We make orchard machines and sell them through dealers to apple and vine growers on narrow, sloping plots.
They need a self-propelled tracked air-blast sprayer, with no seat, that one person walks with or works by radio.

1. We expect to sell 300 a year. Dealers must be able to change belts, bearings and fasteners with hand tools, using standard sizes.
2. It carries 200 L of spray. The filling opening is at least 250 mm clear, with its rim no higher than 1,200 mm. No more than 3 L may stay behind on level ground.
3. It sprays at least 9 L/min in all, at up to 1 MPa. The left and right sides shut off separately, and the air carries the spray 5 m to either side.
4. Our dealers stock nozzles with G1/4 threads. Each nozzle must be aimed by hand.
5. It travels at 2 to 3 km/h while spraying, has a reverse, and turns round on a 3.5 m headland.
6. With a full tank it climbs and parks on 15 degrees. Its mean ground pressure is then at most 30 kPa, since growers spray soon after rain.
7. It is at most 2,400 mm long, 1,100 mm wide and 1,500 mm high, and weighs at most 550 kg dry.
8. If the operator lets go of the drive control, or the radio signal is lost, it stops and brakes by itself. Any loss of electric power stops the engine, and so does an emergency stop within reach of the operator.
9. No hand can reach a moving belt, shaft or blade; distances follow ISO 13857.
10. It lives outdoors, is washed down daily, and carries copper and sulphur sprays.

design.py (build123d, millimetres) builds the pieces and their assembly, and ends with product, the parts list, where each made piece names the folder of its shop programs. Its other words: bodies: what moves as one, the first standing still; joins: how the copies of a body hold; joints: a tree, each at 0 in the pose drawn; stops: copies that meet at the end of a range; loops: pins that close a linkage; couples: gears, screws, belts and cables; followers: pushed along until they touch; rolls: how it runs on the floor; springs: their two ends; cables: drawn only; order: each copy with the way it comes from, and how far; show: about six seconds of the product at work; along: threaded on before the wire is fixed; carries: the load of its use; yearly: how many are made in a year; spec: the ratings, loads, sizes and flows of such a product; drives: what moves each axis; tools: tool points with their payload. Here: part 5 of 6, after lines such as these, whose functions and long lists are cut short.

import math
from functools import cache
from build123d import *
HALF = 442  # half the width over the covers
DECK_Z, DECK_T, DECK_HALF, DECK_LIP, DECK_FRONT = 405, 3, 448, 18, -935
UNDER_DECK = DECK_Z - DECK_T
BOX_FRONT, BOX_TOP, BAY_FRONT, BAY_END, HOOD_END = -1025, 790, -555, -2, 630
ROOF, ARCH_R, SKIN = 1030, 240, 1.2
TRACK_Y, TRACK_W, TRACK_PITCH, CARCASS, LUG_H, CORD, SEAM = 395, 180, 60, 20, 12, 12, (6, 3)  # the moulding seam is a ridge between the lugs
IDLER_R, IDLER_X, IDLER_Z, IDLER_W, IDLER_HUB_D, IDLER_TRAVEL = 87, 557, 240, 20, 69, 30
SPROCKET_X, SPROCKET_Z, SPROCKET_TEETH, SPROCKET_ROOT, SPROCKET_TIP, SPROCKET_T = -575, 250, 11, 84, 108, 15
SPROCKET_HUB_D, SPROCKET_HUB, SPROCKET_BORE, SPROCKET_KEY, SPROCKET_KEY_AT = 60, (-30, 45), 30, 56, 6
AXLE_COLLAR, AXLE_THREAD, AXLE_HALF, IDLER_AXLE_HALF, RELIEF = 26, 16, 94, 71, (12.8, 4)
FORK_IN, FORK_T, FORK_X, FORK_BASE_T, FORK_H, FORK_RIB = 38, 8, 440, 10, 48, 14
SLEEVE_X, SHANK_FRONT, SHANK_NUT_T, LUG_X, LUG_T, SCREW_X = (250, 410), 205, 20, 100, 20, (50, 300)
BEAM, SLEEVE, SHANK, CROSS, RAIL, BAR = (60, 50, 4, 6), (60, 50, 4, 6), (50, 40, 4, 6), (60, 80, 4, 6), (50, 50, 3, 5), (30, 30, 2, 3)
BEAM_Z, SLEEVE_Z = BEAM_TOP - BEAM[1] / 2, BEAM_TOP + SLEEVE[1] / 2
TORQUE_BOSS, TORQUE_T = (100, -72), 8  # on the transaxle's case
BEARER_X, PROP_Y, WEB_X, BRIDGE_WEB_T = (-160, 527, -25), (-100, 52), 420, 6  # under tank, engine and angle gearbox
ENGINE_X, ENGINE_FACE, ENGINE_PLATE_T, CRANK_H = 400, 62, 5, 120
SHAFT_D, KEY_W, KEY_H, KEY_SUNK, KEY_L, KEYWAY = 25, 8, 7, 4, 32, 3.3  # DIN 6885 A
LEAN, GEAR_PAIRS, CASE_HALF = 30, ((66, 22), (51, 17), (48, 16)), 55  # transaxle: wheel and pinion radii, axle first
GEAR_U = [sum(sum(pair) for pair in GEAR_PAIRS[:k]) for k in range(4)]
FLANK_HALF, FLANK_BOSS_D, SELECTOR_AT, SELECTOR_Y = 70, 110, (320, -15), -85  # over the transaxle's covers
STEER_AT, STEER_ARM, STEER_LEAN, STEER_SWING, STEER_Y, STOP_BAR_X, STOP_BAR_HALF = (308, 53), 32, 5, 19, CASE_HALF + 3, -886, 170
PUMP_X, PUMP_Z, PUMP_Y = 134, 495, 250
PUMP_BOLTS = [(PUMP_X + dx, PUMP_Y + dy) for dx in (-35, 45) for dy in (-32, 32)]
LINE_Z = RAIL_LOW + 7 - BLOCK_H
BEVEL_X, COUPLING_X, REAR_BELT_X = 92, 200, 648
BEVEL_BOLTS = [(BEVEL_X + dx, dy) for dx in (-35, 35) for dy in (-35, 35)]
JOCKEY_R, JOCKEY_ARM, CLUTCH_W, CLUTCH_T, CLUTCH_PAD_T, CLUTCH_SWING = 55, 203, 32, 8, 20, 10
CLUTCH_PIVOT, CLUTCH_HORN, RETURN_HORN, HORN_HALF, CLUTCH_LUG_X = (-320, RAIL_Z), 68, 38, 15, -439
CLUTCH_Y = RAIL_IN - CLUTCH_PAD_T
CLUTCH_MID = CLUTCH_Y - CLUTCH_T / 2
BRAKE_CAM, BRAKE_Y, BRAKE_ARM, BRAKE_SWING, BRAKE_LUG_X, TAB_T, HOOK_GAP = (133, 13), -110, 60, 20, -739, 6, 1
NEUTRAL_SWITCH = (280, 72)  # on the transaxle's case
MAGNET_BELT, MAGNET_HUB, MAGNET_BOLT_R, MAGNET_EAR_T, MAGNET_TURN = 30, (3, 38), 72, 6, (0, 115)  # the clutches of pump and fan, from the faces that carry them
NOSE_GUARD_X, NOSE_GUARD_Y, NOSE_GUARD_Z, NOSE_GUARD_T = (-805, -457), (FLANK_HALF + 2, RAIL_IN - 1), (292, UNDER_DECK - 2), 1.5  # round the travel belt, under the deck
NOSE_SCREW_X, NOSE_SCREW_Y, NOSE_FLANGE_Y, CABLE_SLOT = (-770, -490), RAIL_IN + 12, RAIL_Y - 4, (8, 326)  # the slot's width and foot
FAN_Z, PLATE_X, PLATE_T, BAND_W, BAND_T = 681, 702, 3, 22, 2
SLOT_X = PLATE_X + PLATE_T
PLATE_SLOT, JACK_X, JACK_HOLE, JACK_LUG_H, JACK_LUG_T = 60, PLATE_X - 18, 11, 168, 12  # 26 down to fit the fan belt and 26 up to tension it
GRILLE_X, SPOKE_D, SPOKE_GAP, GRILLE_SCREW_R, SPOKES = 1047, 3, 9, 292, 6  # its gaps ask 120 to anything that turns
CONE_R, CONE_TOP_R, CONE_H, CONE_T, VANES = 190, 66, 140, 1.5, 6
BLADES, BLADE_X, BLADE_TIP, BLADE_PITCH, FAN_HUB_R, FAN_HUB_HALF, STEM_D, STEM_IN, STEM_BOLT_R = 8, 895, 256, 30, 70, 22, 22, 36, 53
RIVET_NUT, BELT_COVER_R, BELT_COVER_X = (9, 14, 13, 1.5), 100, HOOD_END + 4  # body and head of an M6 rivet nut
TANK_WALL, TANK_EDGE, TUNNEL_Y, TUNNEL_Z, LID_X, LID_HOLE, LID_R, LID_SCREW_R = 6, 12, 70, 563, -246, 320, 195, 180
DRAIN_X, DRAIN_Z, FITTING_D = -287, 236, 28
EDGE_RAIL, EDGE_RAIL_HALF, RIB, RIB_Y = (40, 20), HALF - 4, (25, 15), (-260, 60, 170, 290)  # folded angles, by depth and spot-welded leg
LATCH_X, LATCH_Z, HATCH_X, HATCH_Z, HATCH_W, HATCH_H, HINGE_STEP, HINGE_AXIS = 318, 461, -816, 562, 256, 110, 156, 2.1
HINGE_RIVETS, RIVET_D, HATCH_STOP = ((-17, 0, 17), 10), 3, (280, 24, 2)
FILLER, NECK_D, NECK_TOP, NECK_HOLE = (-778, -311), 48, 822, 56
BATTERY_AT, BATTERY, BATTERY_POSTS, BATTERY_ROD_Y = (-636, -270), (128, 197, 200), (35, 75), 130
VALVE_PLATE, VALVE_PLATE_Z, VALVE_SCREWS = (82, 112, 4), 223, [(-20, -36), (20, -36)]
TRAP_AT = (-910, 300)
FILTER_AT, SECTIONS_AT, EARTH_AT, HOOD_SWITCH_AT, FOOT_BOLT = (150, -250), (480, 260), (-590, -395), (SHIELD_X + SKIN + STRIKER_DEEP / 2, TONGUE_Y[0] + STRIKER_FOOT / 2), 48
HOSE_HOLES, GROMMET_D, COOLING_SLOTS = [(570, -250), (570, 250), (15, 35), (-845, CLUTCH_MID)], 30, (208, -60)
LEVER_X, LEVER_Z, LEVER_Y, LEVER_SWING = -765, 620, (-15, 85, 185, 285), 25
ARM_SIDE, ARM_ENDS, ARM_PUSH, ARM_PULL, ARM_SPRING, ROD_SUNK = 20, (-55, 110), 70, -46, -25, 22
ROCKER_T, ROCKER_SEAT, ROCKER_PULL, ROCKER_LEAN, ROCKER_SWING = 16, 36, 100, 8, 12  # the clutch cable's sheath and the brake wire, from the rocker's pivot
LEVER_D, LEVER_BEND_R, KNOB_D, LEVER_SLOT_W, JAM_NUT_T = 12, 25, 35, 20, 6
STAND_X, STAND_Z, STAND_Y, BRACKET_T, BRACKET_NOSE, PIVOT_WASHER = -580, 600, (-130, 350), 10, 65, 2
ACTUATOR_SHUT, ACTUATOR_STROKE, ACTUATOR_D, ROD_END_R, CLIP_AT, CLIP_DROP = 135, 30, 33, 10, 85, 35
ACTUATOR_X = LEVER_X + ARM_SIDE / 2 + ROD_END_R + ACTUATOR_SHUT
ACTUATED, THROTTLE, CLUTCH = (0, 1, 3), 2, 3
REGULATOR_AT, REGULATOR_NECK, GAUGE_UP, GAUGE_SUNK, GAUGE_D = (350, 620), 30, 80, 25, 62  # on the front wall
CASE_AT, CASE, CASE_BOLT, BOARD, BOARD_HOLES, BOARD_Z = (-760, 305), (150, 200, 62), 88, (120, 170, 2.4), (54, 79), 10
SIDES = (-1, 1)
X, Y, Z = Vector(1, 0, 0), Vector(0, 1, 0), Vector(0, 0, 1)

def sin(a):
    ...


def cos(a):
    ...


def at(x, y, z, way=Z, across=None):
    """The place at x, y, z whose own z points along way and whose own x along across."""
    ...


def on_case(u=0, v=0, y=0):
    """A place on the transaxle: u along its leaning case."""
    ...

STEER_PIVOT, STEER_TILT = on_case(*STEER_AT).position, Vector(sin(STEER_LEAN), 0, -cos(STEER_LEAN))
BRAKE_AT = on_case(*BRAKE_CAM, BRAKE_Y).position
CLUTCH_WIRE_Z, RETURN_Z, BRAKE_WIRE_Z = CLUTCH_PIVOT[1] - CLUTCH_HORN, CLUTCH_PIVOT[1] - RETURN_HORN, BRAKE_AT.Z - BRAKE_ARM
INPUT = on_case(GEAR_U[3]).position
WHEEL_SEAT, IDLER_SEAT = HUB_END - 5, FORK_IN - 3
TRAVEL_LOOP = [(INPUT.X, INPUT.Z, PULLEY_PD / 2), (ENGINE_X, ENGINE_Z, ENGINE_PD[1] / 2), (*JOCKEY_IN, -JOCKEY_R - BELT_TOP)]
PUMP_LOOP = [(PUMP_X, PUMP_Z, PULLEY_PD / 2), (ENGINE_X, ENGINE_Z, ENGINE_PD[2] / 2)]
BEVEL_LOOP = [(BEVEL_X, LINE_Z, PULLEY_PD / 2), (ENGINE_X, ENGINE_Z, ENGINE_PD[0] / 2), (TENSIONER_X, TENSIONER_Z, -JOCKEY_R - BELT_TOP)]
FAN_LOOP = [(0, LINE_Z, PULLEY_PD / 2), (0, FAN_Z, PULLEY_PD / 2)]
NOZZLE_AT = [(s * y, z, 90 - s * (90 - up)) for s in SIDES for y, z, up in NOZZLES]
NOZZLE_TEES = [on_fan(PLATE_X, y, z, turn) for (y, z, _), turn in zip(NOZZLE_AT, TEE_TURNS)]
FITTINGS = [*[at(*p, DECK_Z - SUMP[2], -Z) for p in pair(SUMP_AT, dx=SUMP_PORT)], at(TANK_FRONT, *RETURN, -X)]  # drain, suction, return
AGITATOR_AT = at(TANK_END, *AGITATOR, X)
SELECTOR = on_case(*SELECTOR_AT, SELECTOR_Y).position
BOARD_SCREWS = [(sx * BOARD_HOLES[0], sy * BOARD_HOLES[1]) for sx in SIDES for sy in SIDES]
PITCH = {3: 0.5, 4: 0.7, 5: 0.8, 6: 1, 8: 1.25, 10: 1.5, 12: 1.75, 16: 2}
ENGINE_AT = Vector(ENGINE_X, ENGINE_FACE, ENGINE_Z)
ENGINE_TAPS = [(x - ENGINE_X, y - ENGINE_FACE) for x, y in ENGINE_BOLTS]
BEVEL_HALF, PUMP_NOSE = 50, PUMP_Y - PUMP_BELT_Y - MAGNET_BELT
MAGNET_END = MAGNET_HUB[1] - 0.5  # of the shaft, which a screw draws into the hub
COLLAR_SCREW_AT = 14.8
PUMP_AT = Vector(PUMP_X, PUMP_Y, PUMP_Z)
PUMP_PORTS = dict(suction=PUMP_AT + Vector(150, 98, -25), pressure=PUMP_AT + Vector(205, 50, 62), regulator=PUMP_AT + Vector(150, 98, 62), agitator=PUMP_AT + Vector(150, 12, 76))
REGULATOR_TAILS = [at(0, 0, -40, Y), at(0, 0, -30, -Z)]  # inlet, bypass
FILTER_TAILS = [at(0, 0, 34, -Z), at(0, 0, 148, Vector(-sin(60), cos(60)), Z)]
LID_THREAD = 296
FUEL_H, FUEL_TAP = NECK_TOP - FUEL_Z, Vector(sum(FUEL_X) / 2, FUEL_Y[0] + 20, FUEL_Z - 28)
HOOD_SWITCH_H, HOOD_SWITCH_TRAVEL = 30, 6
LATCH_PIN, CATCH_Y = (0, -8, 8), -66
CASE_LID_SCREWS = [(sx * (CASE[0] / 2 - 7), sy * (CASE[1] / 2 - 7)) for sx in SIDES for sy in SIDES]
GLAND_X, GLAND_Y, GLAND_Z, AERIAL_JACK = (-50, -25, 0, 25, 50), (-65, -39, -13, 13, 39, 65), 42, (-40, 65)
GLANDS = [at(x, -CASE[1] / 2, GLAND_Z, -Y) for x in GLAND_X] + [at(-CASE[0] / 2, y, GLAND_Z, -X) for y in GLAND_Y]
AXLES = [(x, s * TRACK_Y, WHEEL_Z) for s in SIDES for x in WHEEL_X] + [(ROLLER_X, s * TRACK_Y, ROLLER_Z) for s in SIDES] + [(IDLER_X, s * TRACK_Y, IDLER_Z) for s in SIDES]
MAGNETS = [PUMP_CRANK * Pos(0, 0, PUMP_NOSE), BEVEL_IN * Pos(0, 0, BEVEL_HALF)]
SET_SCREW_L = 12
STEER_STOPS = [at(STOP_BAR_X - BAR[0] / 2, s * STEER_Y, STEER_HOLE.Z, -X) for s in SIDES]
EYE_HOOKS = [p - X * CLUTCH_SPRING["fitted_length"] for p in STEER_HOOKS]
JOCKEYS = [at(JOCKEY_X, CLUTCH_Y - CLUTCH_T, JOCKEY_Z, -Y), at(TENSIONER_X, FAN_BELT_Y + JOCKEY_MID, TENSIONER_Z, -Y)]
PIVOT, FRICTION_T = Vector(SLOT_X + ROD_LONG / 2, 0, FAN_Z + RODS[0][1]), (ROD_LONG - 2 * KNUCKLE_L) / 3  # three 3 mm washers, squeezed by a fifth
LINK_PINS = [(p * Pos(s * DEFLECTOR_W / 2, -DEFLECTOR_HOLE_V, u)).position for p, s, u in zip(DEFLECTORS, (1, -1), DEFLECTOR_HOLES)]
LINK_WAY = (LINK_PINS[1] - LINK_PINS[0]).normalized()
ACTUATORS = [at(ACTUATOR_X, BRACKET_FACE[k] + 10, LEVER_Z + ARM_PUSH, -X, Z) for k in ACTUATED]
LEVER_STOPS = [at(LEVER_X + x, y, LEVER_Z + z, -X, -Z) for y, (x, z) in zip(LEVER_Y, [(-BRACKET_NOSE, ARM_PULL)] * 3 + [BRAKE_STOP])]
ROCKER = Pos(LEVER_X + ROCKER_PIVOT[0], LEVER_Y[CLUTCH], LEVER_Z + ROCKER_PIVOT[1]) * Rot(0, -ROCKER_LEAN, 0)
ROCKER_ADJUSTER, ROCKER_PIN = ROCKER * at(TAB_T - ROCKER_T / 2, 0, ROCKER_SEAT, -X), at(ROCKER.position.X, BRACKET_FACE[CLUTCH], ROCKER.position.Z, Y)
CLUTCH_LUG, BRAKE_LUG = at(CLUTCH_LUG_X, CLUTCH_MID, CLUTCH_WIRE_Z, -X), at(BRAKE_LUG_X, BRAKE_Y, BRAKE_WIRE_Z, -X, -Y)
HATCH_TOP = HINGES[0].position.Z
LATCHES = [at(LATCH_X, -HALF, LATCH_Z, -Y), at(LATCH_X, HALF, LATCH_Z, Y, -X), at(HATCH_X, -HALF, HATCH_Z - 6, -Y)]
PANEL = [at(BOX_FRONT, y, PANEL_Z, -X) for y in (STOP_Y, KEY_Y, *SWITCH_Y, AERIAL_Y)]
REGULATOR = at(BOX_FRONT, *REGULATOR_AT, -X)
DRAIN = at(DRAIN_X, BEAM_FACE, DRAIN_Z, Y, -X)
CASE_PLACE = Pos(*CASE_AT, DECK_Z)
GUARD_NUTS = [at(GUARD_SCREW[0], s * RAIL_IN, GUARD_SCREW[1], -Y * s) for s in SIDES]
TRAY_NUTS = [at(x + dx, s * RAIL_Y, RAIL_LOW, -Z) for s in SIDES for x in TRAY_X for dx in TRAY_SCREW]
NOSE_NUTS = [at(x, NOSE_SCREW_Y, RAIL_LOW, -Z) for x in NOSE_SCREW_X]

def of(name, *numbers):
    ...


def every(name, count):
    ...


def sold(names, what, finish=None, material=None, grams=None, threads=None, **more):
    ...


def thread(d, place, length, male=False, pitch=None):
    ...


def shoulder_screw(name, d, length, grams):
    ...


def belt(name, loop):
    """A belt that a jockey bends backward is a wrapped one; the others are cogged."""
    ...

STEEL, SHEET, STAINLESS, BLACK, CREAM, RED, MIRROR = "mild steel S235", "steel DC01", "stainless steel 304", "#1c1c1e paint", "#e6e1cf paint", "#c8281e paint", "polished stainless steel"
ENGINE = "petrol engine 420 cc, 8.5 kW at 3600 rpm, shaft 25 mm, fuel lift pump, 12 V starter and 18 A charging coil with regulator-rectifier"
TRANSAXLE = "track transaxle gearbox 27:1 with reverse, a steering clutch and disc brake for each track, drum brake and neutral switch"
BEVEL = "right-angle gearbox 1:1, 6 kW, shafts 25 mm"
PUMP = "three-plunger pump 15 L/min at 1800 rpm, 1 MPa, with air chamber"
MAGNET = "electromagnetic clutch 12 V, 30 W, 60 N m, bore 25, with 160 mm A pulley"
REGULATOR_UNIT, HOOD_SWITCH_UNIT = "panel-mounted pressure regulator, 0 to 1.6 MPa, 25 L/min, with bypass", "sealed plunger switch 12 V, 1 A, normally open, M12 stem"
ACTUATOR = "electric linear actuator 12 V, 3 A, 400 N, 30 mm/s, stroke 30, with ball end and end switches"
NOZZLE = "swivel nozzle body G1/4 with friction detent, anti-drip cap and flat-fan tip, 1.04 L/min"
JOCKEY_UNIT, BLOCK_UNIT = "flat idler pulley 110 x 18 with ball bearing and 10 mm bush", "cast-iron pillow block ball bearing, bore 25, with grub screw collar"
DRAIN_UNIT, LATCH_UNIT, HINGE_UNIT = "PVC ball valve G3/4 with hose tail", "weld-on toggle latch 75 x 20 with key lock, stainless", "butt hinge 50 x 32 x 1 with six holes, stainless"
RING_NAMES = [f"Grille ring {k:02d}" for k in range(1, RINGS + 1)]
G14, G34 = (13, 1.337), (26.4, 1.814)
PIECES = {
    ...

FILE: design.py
    **sold("Hinge rivet", f"RIVET {RIVET_D}x{SKIN + 1}", "stainless steel", "stainless steel A2"),
    **sold("Rivet nut", "steel rivet nut M6 x 15.5 with flat head", "zinc steel", "steel", 4.3, [thread(6, at(0, 0, -RIVET_NUT[1]), 6.5)]),
    **sold("Grommet", "open grommet, bore 20, for a 30 mm hole in 3 mm sheet", "black rubber", "rubber EPDM", 6),
    **sold("Neck grommet", f"sealing grommet for a {NECK_D} mm filler neck in a {NECK_HOLE} mm hole", "black rubber", "rubber NBR", 10),

    **sold("Cable adjuster", "control cable adjuster M8 x 30 with nylon liner", "zinc steel", "steel", 10, [thread(8, at(0, 0, -10), 30, True)]), **sold("Adjuster nut", "ISO4035 M8"),
    **sold("Cable eye", "swaged eye end for a control cable", "zinc steel", "steel", 13),
    **sold("Cable tie", "cable tie 200 x 4.8", "black plastic", "PA6", 1.3),
    **sold("Actuator clip", "rubber-lined pipe clip 33 x 20 with an M6 eye", "zinc steel", "steel", 35),
    **sold("Shaft screw", "ISO7380 M8x20"), **sold("Ring screw", "ISO7380 M5x20", "stainless steel", "stainless steel A2"), **sold("Grille screw, Link screw", "ISO7380 M5x16"), **sold("Saddle screw", "ISO7380 M5x12"),
    **sold("Cover screw, Valve plate screw", "ISO7380 M5x10", "stainless steel", "stainless steel A2"), **sold("Hood screw", "ISO7380 M4x6", "stainless steel", "stainless steel A2"),
    **sold("Case lid screw", "ISO7380 M4x12"), **sold("Board screw", "ISO7380 M3x6"),
    **sold("Set screw", f"ISO4026 M8x{SET_SCREW_L}"), **sold("Collar screw", "ISO4026 M6x6"), **sold("Gland", "GLAND M16"),
    **sold("Key", f"parallel key DIN6885 A 8 x 7 x {KEY_L}, steel C45", "bright steel", "steel C45", 13),
    **sold("Sprocket key", f"parallel key DIN6885 A 8 x 7 x {SPROCKET_KEY}, steel C45", "bright steel", "steel C45", 24),
    **shoulder_screw("Clutch pivot", 12, 10, 34), **shoulder_screw("Lever pivot", 10, 25, 30), **shoulder_screw("Actuator pin", 6, 20, 9),
    **sold("Clutch shim", "support washer 12 x 18 x 1.8", "bright steel", "hardened steel", 2),
    **sold("Throttle washer", "friction washer 10.2 x 20 x 2", "#8a3b2a plastic", "phenolic laminate", 0.7),
    **sold("Transaxle case", TRANSAXLE, "aluminium", "cast aluminium", 15800, [thread(10, at(*TORQUE_BOSS, CASE_HALF, -Z), 24)]),
    **sold("Half axle", TRANSAXLE, "steel", "forged steel", 4800, [thread(16, at(0, 0, TRACK_Y + SPROCKET_HUB[1] - 2), 31, True)]),
    **sold("Steering clutch shaft, Countershaft", TRANSAXLE, "steel", "forged steel", 1400),
    **sold("Input shaft", TRANSAXLE, "steel", "forged steel", 700),
    **sold("Steering arm", TRANSAXLE, "zinc steel", "steel", 100), **sold("Brake arm", TRANSAXLE, "zinc steel", "steel", 150),
    **sold("Selector", TRANSAXLE, "zinc steel", "steel", 250, [thread(12, at(24, 0, -SELECTOR_Y, -X), 32)]),
    **sold("Jockey hub", JOCKEY_UNIT, "zinc steel", "steel", 44), **sold("Jockey wheel", JOCKEY_UNIT, "zinc steel", "steel", 480),
    **belt("Travel belt", TRAVEL_LOOP), **belt("Pump belt", PUMP_LOOP), **belt("Gearbox belt", BEVEL_LOOP), **belt("Fan belt", FAN_LOOP),
    **sold("Engine", ENGINE, "aluminium", "cast aluminium", 25400, [thread(10, at(*p, -CRANK_H), 26) for p in ENGINE_TAPS]),
    **sold("Engine cowl", ENGINE, "#d8481c paint", "pressed steel", 3500), **sold("Air cleaner", ENGINE, "black plastic", "PP", 1200),
    **sold("Silencer", ENGINE, "blackened steel", "pressed steel", 2600), **sold("Crankshaft", ENGINE, "steel", "forged steel", 1300),
    **sold("Pump", PUMP, "red paint", "cast aluminium", 4200, [thread(10, at(x - PUMP_X, y - PUMP_Y, DECK_Z - PUMP_Z), 24) for x, y in PUMP_BOLTS]),
    **sold("Pump head", PUMP, "brass", "brass", 2700), **sold("Pump crank", PUMP, "steel", "forged steel", 900, [thread(8, at(0, 0, PUMP_NOSE + MAGNET_END, -Z), 22)]),
    **sold("Clutch coil", MAGNET, "zinc steel", "steel and copper", 1050, [thread(6, at(s * MAGNET_BOLT_R, 0, 0), 8) for s in SIDES]), **sold("Clutch pulley", MAGNET, "zinc steel", "steel", 1750),
    **sold("Regulator", REGULATOR_UNIT, "black plastic", "PA6-GF30", 260, [thread(REGULATOR_NECK, at(0, 0, 0), 12, True, 1.5), thread(G14[0], at(0, -GAUGE_UP, -GAUGE_SUNK, -Z), 14, pitch=G14[1])]),
    **sold("Regulator knob", REGULATOR_UNIT, "black plastic", "PA6-GF30", 30),
    **sold("Regulator nut", "panel nut M30 x 1.5", "black plastic", "PA6", 4, [thread(REGULATOR_NECK, at(0, 0, 0), 6, pitch=1.5)]),
    **sold("Gauge", "pressure gauge 63 mm, 0 to 16 bar, G1/4 at the back with its sealing ring", "stainless steel", "stainless steel", 200, [thread(G14[0], at(0, 0, 0, -Z), 11, True, G14[1])]),
    **sold("Angle gearbox", BEVEL, "#2f5f9f paint", "cast iron", 5200, [thread(8, at(x - BEVEL_X, y, UNDER_DECK - LINE_Z, -Z), 20) for x, y in BEVEL_BOLTS]),
    **sold("Angle input", BEVEL, "steel", "forged steel", 550, [thread(8, at(0, 0, BEVEL_HALF + MAGNET_END, -Z), 22)]), **sold("Angle output", BEVEL, "steel", "forged steel", 550),
    **sold("Chain coupling", "chain coupling 4016, bores 25 with keyways", "steel", "steel", 1300, [thread(8, at(0, SHAFT_D / 2, s * 28, Y), 12.5) for s in SIDES]),
    **sold("Pillow block", BLOCK_UNIT, "green paint", "cast iron", 715), **sold("Pillow block ring", BLOCK_UNIT, "bright steel", "bearing steel 100Cr6", 86, [thread(6, at(0, SHAFT_D / 2, COLLAR_SCREW_AT, Y), 4.3)]),
    **sold("Nozzle tee", "brass hose tee 10 mm with G1/4 socket", "brass", "brass", 75, [thread(G14[0], at(0, 0, 0, -Z), 11, pitch=G14[1])]),
    **sold("Nozzle gasket", "flat gasket 6.5 x 11.4 x 2.5 for a G1/4 socket", "black rubber", "rubber FKM", 0.3),
    **sold("Hose saddle", "two-hole pipe saddle 15 mm", "zinc steel", "steel", 8),
    **sold("Blanking cap", "crimp-on blanking cap with seal for a 10 mm hose tail", "brass", "brass", 8),
    **sold("Nozzle stem", NOZZLE, "brass", "brass", 80, [thread(G14[0], at(0, 0, 0, -Z), PLATE_T + 9, True, G14[1])]),
    **sold("Nozzle body", NOZZLE, "black plastic", "PA6-GF30", 45), **sold("Nozzle cap", NOZZLE, "#f2b51e plastic", "acetal (POM)", 10),
    **sold("Tank insert", "closed-end knurled mould-in insert M8 x 23", "brass", "brass", 20, [thread(8, at(0, 0, 0), 17)]),
    **sold("Tank fitting", "spin-weld tank fitting with 19 mm hose tail", "white plastic", "HDPE", 12),
    **sold("Agitator", "spin-weld venturi jet agitator, 1.2 mm jet, with 10 mm hose tail", "white plastic", "HDPE", 30),
    **sold("Lid ring", "tank lid ring 390 mm, threaded, with flange gasket", "#26272a plastic", "PP", 520, [thread(LID_THREAD, at(0, 0, 7, -Z), 24, pitch=4)]),
    **sold("Tank lid", "screw lid for sprayer tanks, with gasket and vent", "#26272a plastic", "PP", 640, [thread(LID_THREAD, at(0, 0, 7, -Z), 19, True, 4)]),
    **sold("Strainer", "filling basket strainer, 300 mm", "black plastic", "PP", 300),
    **sold("Suction filter", "suction filter, 50 mesh, 19 mm hose tails, with shut-off valve and foot", "black plastic", "PP", 450),
    **sold("Section valves", "block of two solenoid section valves 12 V, 1.5 A each, 2 MPa, normally closed", "brass", "brass", 1500),
    **sold("Drain valve", DRAIN_UNIT, "white plastic", "PVC", 150, [thread(G34[0], at(0, 0, 0), 16, pitch=G34[1])]), **sold("Drain handle", DRAIN_UNIT, "red plastic", "ABS", 12),
    **sold("Drain spout", "PVC spout G3/4", "white plastic", "PVC", 30, [thread(G34[0], at(0, 0, 0, -Z), VALVE_PLATE[2] + 14, True, G34[1])]),
    **sold("Fuel tank", "steel fuel tank 6 L with tap and filler neck", "zinc steel", "steel", 1900, [thread(42, at(0, 0, FUEL_H, -Z), 16, pitch=3)]),
    **sold("Fuel cap", "vented fuel cap with gasket", "chrome", "stainless steel", 110, [thread(42, at(0, 0, 0, -Z), 14, True, 3)]),
    **sold("Water trap", "fuel water trap with drain cock, M12 stem", "white plastic", "PA6", 90, [thread(12, at(0, 0, 0), 22, True)]),
    **sold("Battery", "starter battery 12 V, 36 Ah, with terminal covers and 30 A terminal fuse", "black plastic", "lead-acid in PP", 10000),
    **sold("Control case", "sealed case 200 x 150 x 66, IP65, with feet and brass inserts", "grey plastic", "ABS", 260,
           [thread(3, at(*p, BOARD_Z, -Z), 7) for p in BOARD_SCREWS] + [thread(4, at(*p, CASE[2], -Z), 12) for p in CASE_LID_SCREWS] + [thread(16, p * Pos(0, 0, -3), 3, pitch=1.5) for p in GLANDS]),
    **sold("Case lid", "lid with gasket for sealed case 200 x 150", "grey plastic", "ABS", 120),
    **sold("Actuator", ACTUATOR, "aluminium", "aluminium and zinc", 673), **sold("Actuator rod", ACTUATOR, "chrome", "stainless steel", 217),
    **sold("Ball knob", "ball knob 35, M12, black", "polished black plastic", "phenolic plastic", 28, [thread(12, at(0, 0, 0), 18)]),
    **sold("Grip", "push-on lever grip for 12 mm rod", "black rubber", "rubber", 45),
    **sold("Hinge fixed leaf, Hinge moving leaf", HINGE_UNIT, "stainless steel", STAINLESS, 8),
    **sold("Latch base, Latch lever", LATCH_UNIT, "stainless steel", STAINLESS, 18),
    **sold("Hood catch", "weld-on cranked catch for toggle latch 75", "stainless steel", STAINLESS, 4), **sold("Hatch catch", "weld-on catch for toggle latch 75", "stainless steel", STAINLESS, 5),
    **sold("Stop button", "emergency stop button 22 mm, 40 mm head, twist release", "red plastic", "PA6", 28, [thread(22, at(0, 0, 0, -Z), 13, True, 1.5)]),
    **sold("Key switch", "key switch 22 mm, off, run, start", "chrome", "zinc", 55, [thread(22, at(0, 0, 0, -Z), 13, True, 1.5)]),
    **sold("Selector switch", "selector switch 22 mm, off and on", "black plastic", "PA6", 24, [thread(22, at(0, 0, 0, -Z), 13, True, 1.5)]),
    **sold("Hood switch", HOOD_SWITCH_UNIT, "black plastic", "PA6", 30, [thread(12, at(0, 0, 0, -Z), 16, True)]), **sold("Switch plunger", HOOD_SWITCH_UNIT, "black plastic", "acetal (POM)", 4),
    **sold("Contact block", "contact block with fixing ring, two poles, 12 V 20 A", "grey plastic", "PA6", 32, [thread(22, at(0, 0, -SKIN, -Z), 6, pitch=1.5)]),
    **sold("Aerial", "stub aerial 433 MHz for a 22 mm panel hole", "black plastic", "ABS", 30, [thread(22, at(0, 0, 0, -Z), 13, True, 1.5)]),
    **sold("Aerial nut", "panel nut M22 x 1.5", "grey plastic", "PA6", 3, [thread(22, at(0, 0, -SKIN, -Z), 6, pitch=1.5)]),
}
M16_ENDS = lambda seat, end: [thread(16, at(0, 0, s * (seat + 4), Z * s), end - seat - 4, True) for s in SIDES]
PIECES["Wheel axle"]["threads"], PIECES["Idler axle"]["threads"] = M16_ENDS(WHEEL_SEAT, AXLE_HALF), M16_ENDS(IDLER_SEAT, IDLER_AXLE_HALF)
PIECES["Shank nut"]["threads"] = [thread(16, at(0, 0, 0), SHANK_NUT_T)]
PIECES["Jack lug"]["threads"] = [thread(10, at(0, 0, 0), JACK_LUG_T)]
PIECES["Brake rocker"]["threads"] = [thread(8, at(-ROCKER_T / 2, 0, ROCKER_SEAT, X), ROCKER_T)]
PIECES["Lever arm"]["threads"] = [thread(12, at(0, 0, ARM_ENDS[1], -Z), ROD_SUNK + 2)]
ROD_THREAD, GEAR_THREAD = ROD_SUNK + JAM_NUT_T + 4, 42
for rod in ("Steering rod", "Throttle rod", "Clutch rod"):
    PIECES[rod]["threads"] = [thread(12, at(0, 0, 0), ROD_THREAD, True)]

BODIES, JOINTS, COUPLES, JOINS = {"frame": ["Deck-1"]}, [], [], []


def moving(name, parts, place, axis, on="frame", kind="hinge", **more):
    BODIES[name] = parts
    JOINTS.append({"name": name, "type": kind, "on": on, "moves": name, "at": list(place), "axis": axis, **more})


def follows(name, drive, between=None, **how):
    COUPLES.append({"follows": name, "drive": drive, **({"between": between} if between else {}), **how})


def join(how, base, *parts):
    JOINS.extend([part, base, how] for part in parts)


# The engine drives three belts: to the transaxle, the pump and the fan's angle gearbox. Pump and fan each have an electromagnetic clutch, which is out without current.
moving("engine", ["Crankshaft-1", "Engine pulley-1", "Key-1", "Set screw-1"], ENGINE_AT, Y)
moving("gearbox input", ["Input shaft-1", "Pulley-1", "Key-2", "Set screw-2"], INPUT, Y)
moving("countershaft", ["Countershaft-1"], on_case(GEAR_U[2]).position, Y)
moving("steering shaft", ["Steering clutch shaft-1"], on_case(GEAR_U[1]).position, Y)
moving("pump", ["Pump crank-1", "Clutch pulley-1", "Key-3", "Shaft washer-1", "Shaft screw-1"], PUMP_AT, Y)
moving("angle input", ["Angle input-1", "Clutch pulley-2", "Key-4", "Shaft washer-2", "Shaft screw-2"], (BEVEL_X, 0, LINE_Z), Y)
moving("gearbox jockey", ["Jockey wheel-2"], JOCKEYS[1].position, Y)
moving("long shaft", ["Long shaft-1", "Angle output-1", "Chain coupling-1", "Pulley-2", *of("Key", 5, 6, 7), *of("Set screw", 3, 5, 6), *every("Pillow block ring", 2), *every("Collar screw", 2)], (BEVEL_X, 0, LINE_Z), X)
IMPELLER = [*every("Fan blade", BLADES), *every("Blade bolt", BLADES), *every("Blade nut", BLADES)]
moving("fan", ["Fan spindle-1", "Fan hub-1", "Pulley-3", "Hub washer-1", "Hub nut-1", "Set screw-4", *of("Key", 8, 9), *every("Fan bearing inner", 2), *IMPELLER], (BLADE_X, 0, FAN_Z), X)
follows("gearbox input", "engine", ["Pulley-1", "Engine pulley-1"], belt="Travel belt-1")
follows("pump", "engine", ["Clutch pulley-1", "Engine pulley-1"], belt="Pump belt-1")
follows("angle input", "engine", ["Clutch pulley-2", "Engine pulley-1"], belt="Gearbox belt-1")
follows("long shaft", "angle input", ["Angle output-1", "Angle input-1"], ratio=-1, unit=True)
follows("fan", "long shaft", ["Pulley-3", "Pulley-2"], belt="Fan belt-1")
STAGES = [-pinion / wheel for wheel, pinion in GEAR_PAIRS]
follows("countershaft", "gearbox input", ["Countershaft-1", "Input shaft-1"], ratio=STAGES[2], unit=True)
follows("steering shaft", "countershaft", ["Steering clutch shaft-1", "Countershaft-1"], ratio=STAGES[1], unit=True)

# Each side: sprocket, four wheel pairs, top roller, and the idler in its sliding fork.
for n, side in enumerate(("left", "right"), 1):
    track, y = f"Track-{n}", SIDES[n - 1] * TRACK_Y
    moving(f"{side} sprocket", [f"{name}-{n}" for name in ("Half axle", "Sprocket", "Sprocket hub", "Sprocket key", "Sprocket washer", "Sprocket nut")], (SPROCKET_X, y, SPROCKET_Z), Y)
    follows(f"{side} sprocket", "steering shaft", [f"Half axle-{n}", "Steering clutch shaft-1"], ratio=STAGES[0], unit=True)
    join("weld", f"Sprocket hub-{n}", f"Sprocket-{n}")
    for a, name in [(4 * (n - 1) + k, f"{side} wheel {k}") for k in range(1, 5)] + [(8 + n, f"{side} roller")]:
        ends = (2 * a - 1, 2 * a)
        wheels = of("Road wheel", *ends) if a < 9 else of("Top roller", *[e - 16 for e in ends])
        moving(name, [f"Wheel axle-{a}", *wheels, *of("Wheel bearing inner", *ends), *of("Axle nut", *ends), *of("Nut cap", *ends)], AXLES[a - 1], Y)
        follows(name, f"{side} sprocket", [wheels[0], f"Sprocket-{n}"], belt=track)
        join("press", f"Wheel housing-{a}", *of("Wheel seal", *ends))
        JOINS.extend([f"Nut cap-{k}", f"Axle nut-{k}", "press"] for k in ends)
        join("press", f"Wheel axle-{a}", *of("Wheel bearing inner", *ends))
        join("weld", f"Wheel housing-{a}", *(of("Keel", 2 * n - 1, 2 * n) if a < 9 else of("Roller post", n)))
    ends, two, four = (19 + 2 * n, 20 + 2 * n), (2 * n - 1, 2 * n), range(4 * n - 3, 4 * n + 1)
    fork = [f"{name}-{n}" for name in ("Fork shank", "Shank nut", "Fork base", "Idler axle")] + of("Fork arm", *two) + of("Fork rib", *four) + of("Idler spacer", *two) + of("Idler washer", *two)
    turns = IDLER_TRAVEL / PITCH[16] * 360
    moving(f"{side} tensioner", [f"Tension screw-{n}", *of("Tension nut", *four)], (LUG_X, y, SLEEVE_Z), X, range=[0, turns])
    # The slide's stroke is 60: its outer 30 take up a stretched track, and the new track that is drawn bars them
    moving(f"{side} idler slide", fork + of("Wheel bearing inner", *ends) + of("Axle nut", *ends), (FORK_X, y, SLEEVE_Z), X, kind="slide", range=[-IDLER_TRAVEL, 0])
    moving(f"{side} idler", [f"Idler-{n}", *of("Wheel bearing outer", *ends), *of("Wheel seal", *ends)], AXLES[9 + n], Y, on=f"{side} idler slide")
    follows(f"{side} idler slide", f"{side} tensioner", [f"Shank nut-{n}", f"Tension screw-{n}"], ratio=-PITCH[16] / 360)
    follows(f"{side} idler", f"{side} sprocket", [f"Idler-{n}", f"Sprocket-{n}"], belt=track)
    join("press", f"Idler-{n}", *of("Wheel bearing outer", *ends), *of("Wheel seal", *ends))
    join("weld", f"Fork shank-{n}", f"Shank nut-{n}", f"Fork base-{n}")
    join("weld", f"Fork base-{n}", *of("Fork arm", *two))
    JOINS.extend([f"Fork rib-{k}", f"Fork arm-{(k + 1) // 2}", "weld"] for k in four)
    join("weld", f"{side.title()} track beam-1", *of("Beam cap", *two), "Front crossmember-1", "Rear crossmember-1", *of("Hanger", *range(3 * n - 2, 3 * n + 1)), *[f"{name}-{n}" for name in ("Post tab", "Idler sleeve", "Screw lug", "Gusset")])
    join("weld", "Front crossmember-1", f"Gusset-{n}", f"Front post-{n}", f"Axle arm-{n}")
    join("weld", "Rear crossmember-1", f"Rear post-{n}", f"Idler sleeve-{n}", f"Engine prop-{n}")
    join("weld", f"Rail-{n}", "Deck-1", *every("Bearing bridge", 2), *every("Deck bearer", len(BEARER_X)), "Bridge web-1", f"{side.title()} upright-1", *[f"{name}-{n}" for name in ("Front post", "Rear post", "Rear bar", "Nose gusset", "Deck brace")])
    join("weld", "Deck-1", f"{side.title()} cleat-1", f"Hood guide-{n}", f"Lever post-{n}", f"Rear bar-{n}", f"Deck brace-{n}", f"Deck bearer-{n}", f"Engine prop-{n}")
    join("weld", "Stop bar-1", f"Steering stop-{n}")
    join("weld", "Lever beam-1", f"Lever post-{n}", f"Lid post-{n}")
    join("weld", "Lever beam-2", f"Lid post-{n}")
    join("weld", f"{side.title()} cleat-1", *of("Weld nut", *two))
    join("crimp", f"Rail-{n}", *of("Rivet nut", n, *[k + 2 for k in four]))
    join("weld", "Jack bar-1", f"{side.title()} upright-1")
    join("clamp", "Transaxle case-1", f"Axle cap-{n}")
    join("press", "Fan spindle-1", f"Fan bearing inner-{n}")
    join("weld", f"Deflector-{n}", f"Knuckle-{n}")
    join("weld", "Hood-1", f"Latch base-{n}")  # spot welds
    join("crimp", f"Nozzle tee-{5 * n - 4}", f"Blanking cap-{n}")
    join("weld", "Deck-1", f"Hood catch-{n}")

# Levers: two that steer, the throttle and the main clutch. By radio, actuators push three of them;
# the rods aren't pinned, so a hand can pull a lever ahead of its actuator, and springs bring it back.
LEVERS, FOLLOWERS = ("left steering lever", "right steering lever", "throttle lever", "clutch lever"), []
TOPS = (["Steering rod-1", "Ball knob-1"], ["Steering rod-2", "Ball knob-2"], ["Throttle rod-1", "Ball knob-3"], ["Clutch rod-1", "Grip-1"])
for k, name in enumerate(LEVERS):
    hold = {"holds_by": ["Throttle washer-1", f"Lever arm-{k + 1}"]} if k == THROTTLE else {}
    moving(name, [f"Lever arm-{k + 1}", f"Jam nut-{k + 1}", *TOPS[k]], (LEVER_X, LEVER_Y[k], LEVER_Z), -Y, range=[0, LEVER_SWING], **hold)
for a, k in enumerate(ACTUATED, 1):
    moving(f"actuator {a}", [f"Actuator rod-{a}"], ACTUATORS[a - 1].position, -X, kind="slide", range=[0, ACTUATOR_STROKE])
    FOLLOWERS.append({"joint": LEVERS[k], "between": [f"Lever arm-{k + 1}", f"Actuator rod-{a}"], "toward": -1})
    join("clamp", f"Actuator-{a}", f"Actuator clip-{a}")
# The first half of a steering arm's swing frees its track, and the second half brakes it. Of the cable's 19.4, the arm takes 10.5 and the spring in line with it the rest;
# an adjuster at each end of the sheath, 16 in range, takes up scatter and wear.
WIRE_PULL = -ARM_PULL * sin(LEVER_SWING)
for n, side in enumerate(("left", "right"), 1):
    moving(f"{side} steering cable", [f"Cable eye-{n}"], EYE_HOOKS[n - 1], -X, kind="slide", range=[0, WIRE_PULL])
    moving(f"{side} steering clutch", [f"Steering arm-{n}"], STEER_PIVOT, Y, range=[0, STEER_SWING])
    for name, travel in (("cable", WIRE_PULL), ("clutch", STEER_SWING)):
        follows(f"{side} steering {name}", f"{side} steering lever", ratio=travel / LEVER_SWING, cable=True)
# The clutch lever is held to run. Its cable's sheath stands on the brake rocker, which the brake spring holds forward until the wire pulls 375 N.
# So the lever's first 15 degrees only press the jockey on the belt, and the brake unloads as the belt's tension rises; its shoes leave the drum at 170 N in the jockey's run, which holds back 250 N m.
# The last 10 degrees swing the rocker and stretch the brake spring: 240 N and 370 N m, and 200 N after 7 of bedding. With a slack or broken belt the brake stays on.
# Let go, the brake is on before the belt slackens: 450 N m at the sprockets, where 650 kg on 20 degrees ask 230. The jockey then falls back and leaves 20 of slack.
moving("brake rocker", ["Brake rocker-1", "Cable adjuster-9", "Adjuster nut-17"], ROCKER.position, Y, range=[0, ROCKER_SWING], holds_by="load")
moving("main clutch", ["Clutch arm-1", "Jockey hub-1", "Jockey bolt-1", "Jockey nut-1"], (CLUTCH_PIVOT[0], CLUTCH_Y, CLUTCH_PIVOT[1]), Y, range=[0, CLUTCH_SWING])
moving("jockey", ["Jockey wheel-1"], JOCKEYS[0].position, Y, on="main clutch")
moving("brake", ["Brake arm-1"], BRAKE_AT, Y, range=[0, BRAKE_SWING])
follows("main clutch", "clutch lever", ratio=CLUTCH_SWING / LEVER_SWING, cable=True)
follows("brake", "brake rocker", ratio=BRAKE_SWING / ROCKER_SWING, cable=True)
# Forward, neutral and reverse lie 7 degrees apart, on the transaxle's own detent.
moving("gear lever", ["Selector-1", "Gear lever-1", "Jam nut-5", "Ball knob-4"], SELECTOR, -Y, range=[0, 14], holds_by=["Selector-1", "Transaxle case-1"])

# Set by hand
for n, (y, z, _) in enumerate(NOZZLE_AT, 1):
    moving(f"nozzle {n}", [f"Nozzle body-{n}", f"Nozzle cap-{n}"], (SLOT_X, y, FAN_Z + z), X, range=[-30, 30], holds_by=[f"Nozzle body-{n}", f"Nozzle stem-{n}"])
moving("deflector swing", ["Deflector-1", "Knuckle-1"], PIVOT, X, range=[-21.5, 23.5], holds_by=["Knuckle-1", "Friction washer-1"])
moving("deflector spread", ["Deflector-2", "Knuckle-2", "Link screw-2", "Link nut-2"], PIVOT, X, on="deflector swing", range=[-18.4, 39], holds_by=["Deflector-2", "Slotted link-1"])
moving("deflector link", ["Slotted link-1", "Link screw-1", "Link nut-1"], LINK_PINS[0], X, on="deflector swing", range=[-11, 36])
LOOPS = [{"between": ["deflector link", "deflector spread"], "type": "slot", "at": LINK_PINS[1], "axis": X, "along": LINK_WAY}]
moving("drain", ["Drain handle-1"], (DRAIN * Pos(0, 0, 42)).position, Z, range=[0, 90], holds_by=["Drain handle-1", "Drain valve-1"])
moving("regulator", ["Regulator knob-1"], REGULATOR.position, X, holds_by=["Regulator knob-1", "Regulator-1"])
moving("hatch", ["Hatch-1", "Latch base-3", *every("Hinge moving leaf", 2), *of("Hinge rivet", *range(7, 13))], (HATCH_X, -HALF - HINGE_AXIS, HATCH_TOP), -X, range=[0, 145], after={"hatch latch": 60}, holds_by="hand")
moving("hatch latch", ["Latch lever-3"], (LATCHES[2] * Pos(LATCH_PIN)).position, -X, on="hatch", range=[0, 90], holds_by=["Latch lever-3", "Latch base-3"])
HOOD = ["Hood-1", "Hood wall-1", "Heat shield-1", "Edge rail-2", "Striker-1", *every("Hood stiffener", 4), *every("Hood screw", 8), *every("Latch base", 2)]
moving("hood", HOOD, (LATCH_X, 0, DECK_Z), Z, kind="slide", range=[0, ROOF - DECK_Z], comes_out=True, holds_by="hand", after={"hood latch 1": 60, "hood latch 2": 60})
for n, s in enumerate(SIDES, 1):  # lever and bail of a latch move as one
    moving(f"hood latch {n}", [f"Latch lever-{n}"], (LATCHES[n - 1] * Pos(LATCH_PIN)).position, X * s, on="hood", range=[0, 90], holds_by=[f"Latch lever-{n}", f"Latch base-{n}"])
moving("hood switch", ["Switch plunger-1"], (*HOOD_SWITCH_AT, DECK_Z), Z, kind="slide", range=[0, HOOD_SWITCH_TRAVEL])
FOLLOWERS.append({"joint": "hood switch", "between": ["Switch plunger-1", "Striker-1"], "toward": 1})
moving("tank lid", ["Tank lid-1"], (LID_X, 0, ROOF), Z, kind="screw", pitch=4, range=[0, 5 * 360], comes_out=True)
moving("fuel cap", ["Fuel cap-1"], (*FILLER, NECK_TOP), Z, kind="screw", pitch=3, range=[0, 5 * 360], comes_out=True)

join("weld", "Deck-1", "Engine plate-1", "Tank shelf-1", "Fuel stand-1", "Battery frame-1", "Jockey bracket-1", "Duct face-1", "Intake duct-1", "Duct back-1")
join("weld", "Deck-1", "Bridge web-1", "Clutch lug-1", "Stop bar-1", "Pulley screen-1", "Pulley hood-1")
join("weld", "Bearing bridge-1", "Bridge web-1")
join("weld", "Deck-1", "Deck bearer-3", "Gearbox rib-1")
join("weld", "Gearbox rib-1", "Deck bearer-3", "Engine prop-2")
join("weld", "Pulley screen-1", "Pulley hood-1")
join("weld", "Intake duct-1", "Duct face-1", "Duct back-1")
join("snap", "Deck-1", *every("Grommet", len(HOSE_HOLES)))
join("weld", "Tank shelf-1", *of("Weld nut", *range(5, 11)))
join("weld", "Rail-2", "Clutch pad-1", "Spring lug-1")
join("crimp", "Rail-2", *of("Rivet nut", 11, 12))
join("weld", "Rail-1", "Brake lug-1")
join("weld", "Front post-2", "Clutch lug-1")
join("weld", "Front crossmember-1", "Torque bracket-1", "Cable stop-3", "Clutch lug-1")
LEVER_BRACKETS, SHEATH_STOPS = [*every("Lever bracket", 2), "Throttle bracket-1", "Clutch bracket-1"], every("Twin stop", 2) + every("Cable stop", 2)
join("weld", "Lever beam-1", *LEVER_BRACKETS)
JOINS.extend([stop, bracket, "weld"] for stop, bracket in zip(SHEATH_STOPS, LEVER_BRACKETS))
join("weld", "Lever beam-2", "Throttle stop-1")
join("tie", "Lever beam-1", *every("Cable tie", 3))
join("weld", "Keeper foot-1", "Belt keeper-1")
join("weld", "Back plate-1", "Rim band-1", "Fan floor-1", "Belt cover-1", "Spindle pad-1", "Jack lug-1", "Air cone-1")
join("weld", "Air cone-1", *every("Guide vane", VANES))
join("weld", "Spindle barrel-1", "Spindle flange-1")
join("weld", "Guard band-1", "Guard face-1")
join("weld", "Belly tray-1", "Tray end-1")
join("weld", "Belly tray-2", "Tray tail-1")
join("weld", "Nose guard-1", "Nose guard end-1")
for spoke in every("Grille spoke", SPOKES):
    join("weld", spoke, "Grille disc-1", *[f"{name}-1" for name in RING_NAMES])  # resistance welds at the crossings
join("glue", "Shroud-1", "Inlet-1")  # polyurethane, in the duct's mouth
join("weld", "Tank-1", *every("Tank fitting", 3), "Agitator-1")  # spin welds
join("press", "Tank-1", *every("Tank insert", 4))  # they stand in the mould and are moulded in
join("rests", "Lid ring-1", "Strainer-1")
join("weld", "Hood-1", "Hood wall-1", "Heat shield-1")  # TIG
join("weld", "Heat shield-1", "Edge rail-2", "Striker-1")
join("weld", "Front box-1", "Hatch stop-1", "Hatch catch-1", "Box floor-1", "Edge rail-1", *every("Wall rib", len(RIB_Y)))
join("weld", "Box floor-1", *of("Lid nut", 5, 6), *every("Wall rib", len(RIB_Y)))
join("weld", "Edge rail-1", *every("Wall rib", len(RIB_Y)))
join("weld", "Box lid-1", *every("Lid nut", 4))
join("snap", "Box lid-1", "Neck grommet-1")
join("weld", "Hatch-1", "Latch base-3")
join("weld", "Silencer-1", "Tail pipe-1")
join("press", "Clutch rod-1", "Grip-1")


def run(d, finish, *points, bodies=("frame", "frame")):
    """A cable or hose through the points; its two ends lie on the bodies named."""
    p = [Vector(q) for q in points]
    steps = [b - a for a, b in zip(p, p[1:])]
    ways = [steps[0], *[a / a.length ** 1.5 + b / b.length ** 1.5 for a, b in zip(steps, steps[1:])], steps[-1]]
    on = [bodies[0]] + ["frame"] * (len(p) - 2) + [bodies[1]]
    return {"d": d, "finish": finish, "through": [[b, q, w.normalized()] for b, q, w in zip(on, p, ways)]}


def from_board(k, inside=32, beside=0):
    """From a terminal on the board out through gland k."""
    gland = CASE_PLACE * GLANDS[k]
    return [(gland * Pos(0, 0, -inside)).position + Vector(0, beside, BOARD_Z + 16 - GLAND_Z), *leaving(gland, -12, 10, 30)]


def from_lever(k):
    """A control cable, from its lever forward through the adjuster."""
    return [(LEVER_X - ARM_SIDE / 2, LEVER_Y[k], LEVER_Z + ARM_PULL), *leaving(ROCKER_ADJUSTER if k == CLUTCH else LEVER_STOPS[k], -12, -8, 30, 36)]


def half_loop(start, end, x):
    """Turns a cable that runs forward in line with start back in line with end, in a half circle ahead of x."""
    a, b = [Vector(x, p.Y, p.Z) for p in (start, end)]
    return [(a + b) / 2 + (a - b) / 2 * cos(turn) - X * (a - b).length / 2 * sin(turn) for turn in range(0, 181, 30)]


def tunnel(y, z=418):
    """Through the tunnel under the tank's right side."""
    return [(BAY_FRONT + 10, y, z + 20), (BAY_FRONT + 70, y, z), (BAY_FRONT + 120, y, z), (BAY_END - 120, y, z)]


def past_pump(y, z=418):
    return [*tunnel(y - 75), (BAY_END, y, z), (60, y, z), (300, y, z), (350, y, z)]


def tee_tail(n, s):
    return [(NOZZLE_TEES[n] * Pos(0, s * reach, -13)).position for reach in (28, 38)]


def leaving(place, *reaches):
    return [(place * Pos(0, 0, reach)).position for reach in reaches]


PLUS, MINUS = [Vector(BATTERY_AT[0] + BATTERY_POSTS[0], BATTERY_AT[1] + s * BATTERY_POSTS[1], DECK_Z + BATTERY[2]) for s in (1, -1)]
STOP_TAGS, KEY_TAGS, *SWITCH_TAGS = [(p * Pos(0, 0, -47)).position for p in PANEL[:-1]]
AERIAL_TAG, NEUTRAL_TAGS = (PANEL[-1] * Pos(0, 0, -30)).position, on_case(NEUTRAL_SWITCH[0], NEUTRAL_SWITCH[1] + 26).position
STARTER, IGNITION, CARBURETTOR = ENGINE_AT + Vector(136, -86, 70), ENGINE_AT + Vector(115, -120, -20), ENGINE_AT + Vector(-172, -215, 160)
FILTER_IN, FILTER_OUT = [leaving(Pos(*FILTER_AT, DECK_Z) * tail, 70, 100) for tail in FILTER_TAILS]
SECTION_IN, SECTION_OUT = Vector(*SECTIONS_AT, DECK_Z) + Vector(-62, 32, 30), [Vector(*SECTIONS_AT, DECK_Z) + Vector(62, s * 32, 30) for s in SIDES]
REGULATOR_IN, REGULATOR_OUT = [leaving(REGULATOR * tail, 58, 80) for tail in REGULATOR_TAILS]
BARBS = [leaving(p, 36, 56) for p in (*FITTINGS, AGITATOR_AT)]
PUMP_COIL, FAN_COIL = [(p * Pos(0, s * 55, 12)).position for p, s in zip(MAGNETS, (1, -1))]
WIRE, LIVE, HOSE, SUCTION_HOSE = "black rubber", "red plastic", "#202226 rubber", "#9fb7a8 plastic"

# Supply: one 12 V rail from the 36 Ah battery, which the engine's coil charges at 18 A.
#   Charge, 14.4 V: the regulator-rectifier comes on the engine, with its own fused lead to the starter's battery terminal; return through the chassis strap.
#   Starter, 120 A: 16 mm2 from the battery's plus; return through the chassis strap. Its solenoid is fed from the key's start contact through the transaxle's neutral switch.
#   Control, 9 A steady and 18 A at most: terminal fuse 30 A, board J1 and its 20 A fuse, then from J8 through the key switch and the stop button's first pole; return to the battery's minus.
#   Ignition: earthed by the stop button's second pole, and through J8 by the run relay K9 whenever that is unpowered: key off, fuse blown, controller halted, radio stop, or the hood lifted off its switch (J10).
#   Steering actuators 1 and 2 and clutch actuator 3, 3 A each: relay pairs K1 to K6 through J2, J3 and J4, each fed ahead of key and stop button through a 5 A fuse of its own.
#   With the relays at rest all three draw in to their built-in end switches: both steering clutches go in, the brake on and the main clutch out.
#   The controller pushes one steering actuator only after the other has drawn in for 1.2 s, so that both tracks are never free.
#   Section valves, 1.5 A each: K7 and K8 through J5, 5 A fuse. Clutches of pump and fan, 2.5 A each: K10 and K11 through J9, 7.5 A fuse.
#   Hand switches for spray, pump and fan: inputs on J11. Radio: aerial to the receiver on the board's 3.3 V rail, 0.03 A; if its signal is lost, all but the run relay drop.
# Hose clips, cable lugs, the panel's plug and most ties are not drawn
CABLES = [
    run(8, LIVE, PLUS, PLUS + Vector(-4, 10, 24), (-618, -150, 632), (-618, -100, 570), *[(STAND_X, y, STAND_Z - BAR[1] - 4.5) for y in (-50, -10, 210, 225)], (STAND_X, 245, 560), (-590, 290, 490), *past_pump(395), (500, 385, 500), (560, 240, 600), (585, 60, 600), STARTER + Vector(35, 15, 0), STARTER),
    run(8, WIRE, MINUS, MINUS + Vector(2, -20, 24), (-592, -402, 600), (-582, -398, 500), (EARTH_AT[0] + 12, EARTH_AT[1], DECK_Z + 30), (EARTH_AT[0] + 6, EARTH_AT[1], DECK_Z + 4)),
    run(5, LIVE, *from_board(6, 27, -6), (-892, 240, 462), (-900, 100, 530), (-895, -40, 590), (-850, -112, 612), (-700, -130, 622), PLUS + Vector(-25, 12, 18), PLUS),
    run(5, WIRE, *from_board(5, 27, 15), (-884, 215, 455), (-888, 100, 530), (-885, -40, 600), (-852, -128, 628), (-725, -145, 632), (-690, -270, 630), MINUS + Vector(-25, 12, 18), MINUS),
    run(7, WIRE, *from_board(7, 27), (-888, 280, 470), (-945, 235, 540), (-945, 175, 660), STOP_TAGS + Vector(28, 15, -22), STOP_TAGS + Vector(0, 0, -8)),
    run(4, LIVE, STOP_TAGS + Vector(0, 8, -8), STOP_TAGS + Vector(22, 25, -8), KEY_TAGS + Vector(22, -25, -8), KEY_TAGS + Vector(0, -8, -8)),
    run(4, LIVE, KEY_TAGS + Vector(0, -8, 8), KEY_TAGS + Vector(22, -25, 8), STOP_TAGS + Vector(22, 25, 8), STOP_TAGS + Vector(0, 8, 8)),
    run(4, WIRE, STOP_TAGS + Vector(0, -8, 8), STOP_TAGS + Vector(35, -8, 8), (-900, 220, 650), (-800, 335, 525), (-640, 310, 490), *past_pump(383), (490, 370, 490), (550, 225, 570), (585, 80, 540), IGNITION + Vector(45, 10, 0), IGNITION),
    run(4, LIVE, KEY_TAGS + Y * 8, KEY_TAGS + Vector(35, 8, -12), (-935, 140, 600), (-890, 20, 470), NEUTRAL_TAGS + Vector(-25, -5, -8), NEUTRAL_TAGS - Y * 5),
    run(4, LIVE, NEUTRAL_TAGS + Y * 5, NEUTRAL_TAGS + Vector(-22, 10, -8), (-825, 70, 440), (-810, 150, 490), (-740, 240, 490), (-640, 285, 480), *past_pump(360), (480, 350, 510), (540, 220, 615), (570, 70, 620), STARTER + Vector(25, 25, 14), STARTER + Vector(-3, 10, 14)),
    run(6, WIRE, *from_board(8, 27, 6), (-890, 320, 470), (-950, 250, 520), (-960, 60, 640), SWITCH_TAGS[0] + Vector(26, 18, -18), SWITCH_TAGS[0] + Y * 8),
    *[run(4, WIRE, a - Y * 8, a + Vector(18, -18, 0), b + Vector(18, 18, 0), b + Y * 8) for a, b in zip(SWITCH_TAGS, SWITCH_TAGS[1:])],
    run(5, WIRE, *from_board(9, 27), (-884, 344, 470), (-850, 344, 488), (-700, 330, 484), (-630, 270, 470), *tunnel(215), (-20, 190, 414), (2, 130, 414), (2, 0, 414), (30, -100, 416), (75, HOOD_SWITCH_AT[1], 420), (HOOD_SWITCH_AT[0] - 12, HOOD_SWITCH_AT[1], 420)),
    run(5, WIRE, *from_board(10, CASE[0] / 2 + AERIAL_JACK[0]), (-892, 362, 475), (-945, 310, 530), (-975, 200, 590), (-945, 40, 670), AERIAL_TAG + X * 30, AERIAL_TAG),
    *[run(5, WIRE, *from_board(a), (-800 + 25 * a, 152, 480 - 4 * a), (-705 + 8 * a, 150, 552), (-650 - 10 * a, y, 585), (ACTUATOR_X - 30, y, 630), (ACTUATOR_X - 30, y, LEVER_Z + ARM_PUSH - 22))
      for a, y in enumerate(p.position.Y for p in ACTUATORS)],
    run(7, WIRE, *from_board(3), (-705, 152, 458), (-630, 220, 445), *past_pump(371), (385, 320, 480), (SECTIONS_AT[0] - 65, SECTIONS_AT[1] + 32, DECK_Z + 80), (SECTIONS_AT[0] - 45, SECTIONS_AT[1] + 32, DECK_Z + 80)),
    run(4, WIRE, (SECTIONS_AT[0] - 45, SECTIONS_AT[1] + 26, DECK_Z + 88), (SECTIONS_AT[0] - 66, SECTIONS_AT[1] + 12, DECK_Z + 88), (SECTIONS_AT[0] - 66, SECTIONS_AT[1] - 16, DECK_Z + 88), (SECTIONS_AT[0] - 45, SECTIONS_AT[1] - 30, DECK_Z + 88)),
    run(7, WIRE, *from_board(4), (-685, 158, 440), (-630, 190, 432), *tunnel(200), (0, 185, 430), (40, 160, 485), PUMP_COIL - X * 18, PUMP_COIL),
    run(5, WIRE, PUMP_COIL - Z * 4, PUMP_COIL + Vector(-18, 2, -10), (28, 156, 440), (16, 120, 420), (15, 70, 428), (*HOSE_HOLES[2], 412), (*HOSE_HOLES[2], 388), (2, 36, 355), (8, 52, 324), FAN_COIL - X * 12, FAN_COIL),
    # control wires
    *[run(5, WIRE, *from_lever(k), *half_loop(LEVER_STOPS[k].position, p.position, -938), *leaving(p, 30), EYE_HOOKS[k] - X * 59.5, bodies=(LEVERS[k], f"{side} steering cable"))
      for k, (side, p) in enumerate(zip(("left", "right"), STEER_STOPS))],
    run(5, WIRE, *from_lever(CLUTCH), (-897, 280, 559), (-913, 268, 546), (-844, 132, 443), (*HOSE_HOLES[3], 425), (*HOSE_HOLES[3], 390), (NOSE_GUARD_X[0], CLUTCH_MID, CABLE_SLOT[1] + 8), (-720, CLUTCH_MID, CLUTCH_WIRE_Z + 2),
        *leaving(CLUTCH_LUG, 160, 60, 32, -12, -40), (CLUTCH_PIVOT[0] - HORN_HALF, CLUTCH_MID, CLUTCH_WIRE_Z), bodies=(LEVERS[CLUTCH], "main clutch")),
    run(5, WIRE, (ROCKER * Pos(0, 0, ROCKER_PULL)).position - X * (ROCKER_T / 2), *leaving(LEVER_STOPS[CLUTCH], 30, 36), (-971, 271, 635), (-928, 55, 633), (-903, -48, 589),
        (-883, -97, 539), (-862, -98, 443), (-858, -97, 414), (-827, -107, 311), *leaving(BRAKE_LUG, 55, 32, -10), (BRAKE_AT.X - 14, BRAKE_Y, BRAKE_WIRE_Z), bodies=("brake rocker", "brake")),
    run(5, WIRE, *from_lever(THROTTLE), (-934, 184, 555), (-937, 182, 521), (-815, 182, 504), (-680, 215, 505), (-600, 240, 510), *tunnel(250, 500), (BAY_END, 245, 510), (14, 205, 595), (10, 100, 612), (10, -80, 618), (20, -150, 630), (110, -190, 665), CARBURETTOR - X * 40, CARBURETTOR,
        bodies=(LEVERS[THROTTLE], "frame")),
    # fuel: the line keeps behind the heat shield and left of the silencer
    run(8, WIRE, FUEL_TAP + Y * 22, FUEL_TAP + Y * 50, (-830, -220, 540), (-925, -140, 460), (-962, -60, 424), (-965, 100, 422), (-972, 245, 445), (TRAP_AT[0] - 30, TRAP_AT[1] - 8, 444), (*TRAP_AT, UNDER_DECK + 22)),
    run(8, WIRE, (TRAP_AT[0], TRAP_AT[1] - 6, UNDER_DECK + 19), (-906, 265, 420), (-885, 205, 415), (-830, 190, 414), (-700, 190, 414), (-630, 245, 422), *tunnel(270, 460), (BAY_END, 270, 480), (20, 235, 560), (12, 100, 592), (12, -80, 598), (22, -165, 612),
        (120, -200, 648), CARBURETTOR + Vector(-40, 0, -16), CARBURETTOR - Z * 14),
    # Spray liquid runs from the sump through filter, pump and section valves to the nozzles, which take 10.4 L/min.
    # The agitator's jet takes 2.8 L/min and sweeps the floor with 14; the regulator on the front wall returns the rest.
    run(25, SUCTION_HOSE, *BARBS[1], (-160, -120, 232), (40, -240, 240), *FILTER_IN[::-1]),
    run(25, SUCTION_HOSE, *FILTER_OUT, (42, -100, 600), (45, 100, 650), (85, 290, 605), (185, 385, 495), PUMP_PORTS["suction"] + Vector(-30, 55, 0), PUMP_PORTS["suction"]),
    run(18, HOSE, PUMP_PORTS["regulator"], PUMP_PORTS["regulator"] + Vector(-15, 45, 0), (190, 416, 550), (60, 414, 515), (-100, 410, 505), (-560, 410, 505), (-860, 405, 505), (-960, 368, 505), *REGULATOR_IN[::-1]),
    run(25, SUCTION_HOSE, *REGULATOR_OUT, (-800, 385, 635), *BARBS[2][::-1]),
    run(15, HOSE, PUMP_PORTS["agitator"], PUMP_PORTS["agitator"] + Vector(-8, 0, 30), (220, 262, 620), (120, 225, 615), (72, 100, 612), (70, -40, 545), (78, -150, 470), *BARBS[3][::-1]),
    run(18, HOSE, PUMP_PORTS["pressure"], PUMP_PORTS["pressure"] + X * 15, (402, 275, 530), (352, 268, 470), SECTION_IN - X * 20, SECTION_IN),
    run(15, HOSE, SECTION_OUT[0], SECTION_OUT[0] + Vector(35, -15, 0), (595, 100, 430), (590, -140, 480), (575, -230, 470), (*HOSE_HOLES[0], 420), (*HOSE_HOLES[0], 385), (620, -262, 345), (680, -272, 390), *tee_tail(4, 1)[::-1]),
    run(15, HOSE, SECTION_OUT[1], SECTION_OUT[1] + X * 15, (602, 320, 480), (585, 280, 520), (*HOSE_HOLES[1], 470), (*HOSE_HOLES[1], 420), (*HOSE_HOLES[1], 385), (620, 262, 345), (680, 272, 390), *tee_tail(9, -1)[::-1]),
    *[run(15, HOSE, *tee_tail(n, s), *tee_tail(n + 1, -s)[::-1]) for s, first in ((1, 0), (-1, 5)) for n in range(first, first + 4)],
    run(25, SUCTION_HOSE, *BARBS[0], (DRAIN_X, -150, 238), *leaving(DRAIN, 125, 110)),
]


def put(parts, way=None, travel=60, **more):
    step = {"put": [parts] if isinstance(parts, str) else parts, **more}
    return step if way is None else {**step, "from": way, "travel": travel}


def moved_in(part, *moves):
    return put(part, path=[list(m) for m in moves])


def aside(name, steps, way=None, travel=60, **more):
    return [{"group": name, "steps": steps}, put("@" + name, way, travel, **more)]


def both_sides(name, travel, first=1, count=1, flip=1):
    """Copies that come from the left, then those that come from the right."""
    return [put(of(name, *range(first + k * count, first + (k + 1) * count)), Y * s * flip, travel) for k, s in enumerate(SIDES)]


def at_ends(name, numbers, travel=110, shift=0):
    return [put(of(name, *[2 * a - 1 + k - shift for a in numbers]), Y * s, travel) for k, s in enumerate(SIDES)]


def bearing(kind, numbers, way, travel=110):
    return [put([f"{kind} bearing outer-{k}", f"{kind} bearing inner-{k}"], way, travel) for k in numbers]


def screwed(name, places, travel=40, first=1):
    return [put(f"{name}-{k}", (p * Pos(0, 0, 1)).position - p.position, travel) for k, p in enumerate(places, first)]


def adjuster(n, *moves):
    """Goes into its stop from the front, with its outer nut on."""
    return aside(f"adjuster {n}", [put(f"Cable adjuster-{n}"), put(f"Adjuster nut-{2 * n - 1}", X, 30)], path=moves)


def hubs(numbers):
    return [*bearing("Wheel", [2 * a for a in numbers], Y), put(of("Wheel axle", *numbers), -Y, 140), *bearing("Wheel", [2 * a - 1 for a in numbers], -Y), *at_ends("Wheel seal", numbers)]


TEN, ROAD_HUBS, ROCKER_AFT = range(1, 11), (range(1, 5), range(5, 9)), Vector(cos(ROCKER_LEAN), 0, sin(ROCKER_LEAN))
ORDER = [
    # the chassis, in its welding jig
    put("Left track beam-1"), put("Rear crossmember-1", Y), put("Right track beam-1", Y), put("Front crossmember-1", Z), put(of("Beam cap", 1, 3), -X), put(of("Beam cap", 2, 4), X),
    put(every("Hanger", 6), -Z, 30), *[put(every(name, 2), Z) for name in ("Post tab", "Idler sleeve", "Screw lug", "Gusset", "Front post", "Rear post", "Engine prop")],
    put([*every("Axle arm", 2), "Cable stop-3"], -X), put(every("Rail", 2), Z), put("Clutch lug-1", Z, 120),
    put(every("Bearing bridge", 2), Z), put(["Bridge web-1", *every("Deck bearer", len(BEARER_X))], Z), put(["Gearbox rib-1", "Clutch pad-1", "Torque bracket-1"], Z), put([*every("Nose gusset", 2), "Spring lug-1"], -Z), put("Brake lug-1", -Z),
    *both_sides("Rear bar", 60), *both_sides("Deck brace", 60), put("Deck-1", Z), put(["Left upright-1", "Right upright-1"], Z), put("Jack bar-1", Z),
    put(["Battery frame-1", "Jockey bracket-1", "Intake duct-1"], Z), put(["Duct face-1", "Duct back-1"], Z, 250),
    put(["Engine plate-1", "Left cleat-1", "Right cleat-1", "Tank shelf-1", "Fuel stand-1", *every("Hood guide", 2), *every("Lever post", 2)], Z),
    put(["Pulley screen-1", "Stop bar-1"], Z), put(["Pulley hood-1", *every("Steering stop", 2)], Z), put("Lever beam-1", Z),
    put([*LEVER_BRACKETS, *every("Lid post", 2)], Z), put("Lever beam-2", Z), put([*SHEATH_STOPS, "Throttle stop-1"], -X), *both_sides("Hood catch", 30),
    put(of("Weld nut", 1, 2), Y, 20), put(of("Weld nut", *range(3, 11)), -Y, 20), *screwed("Rivet nut", GUARD_NUTS + TRAY_NUTS + NOSE_NUTS, 25), put(every("Grommet", len(HOSE_HOLES)), Z, 20),
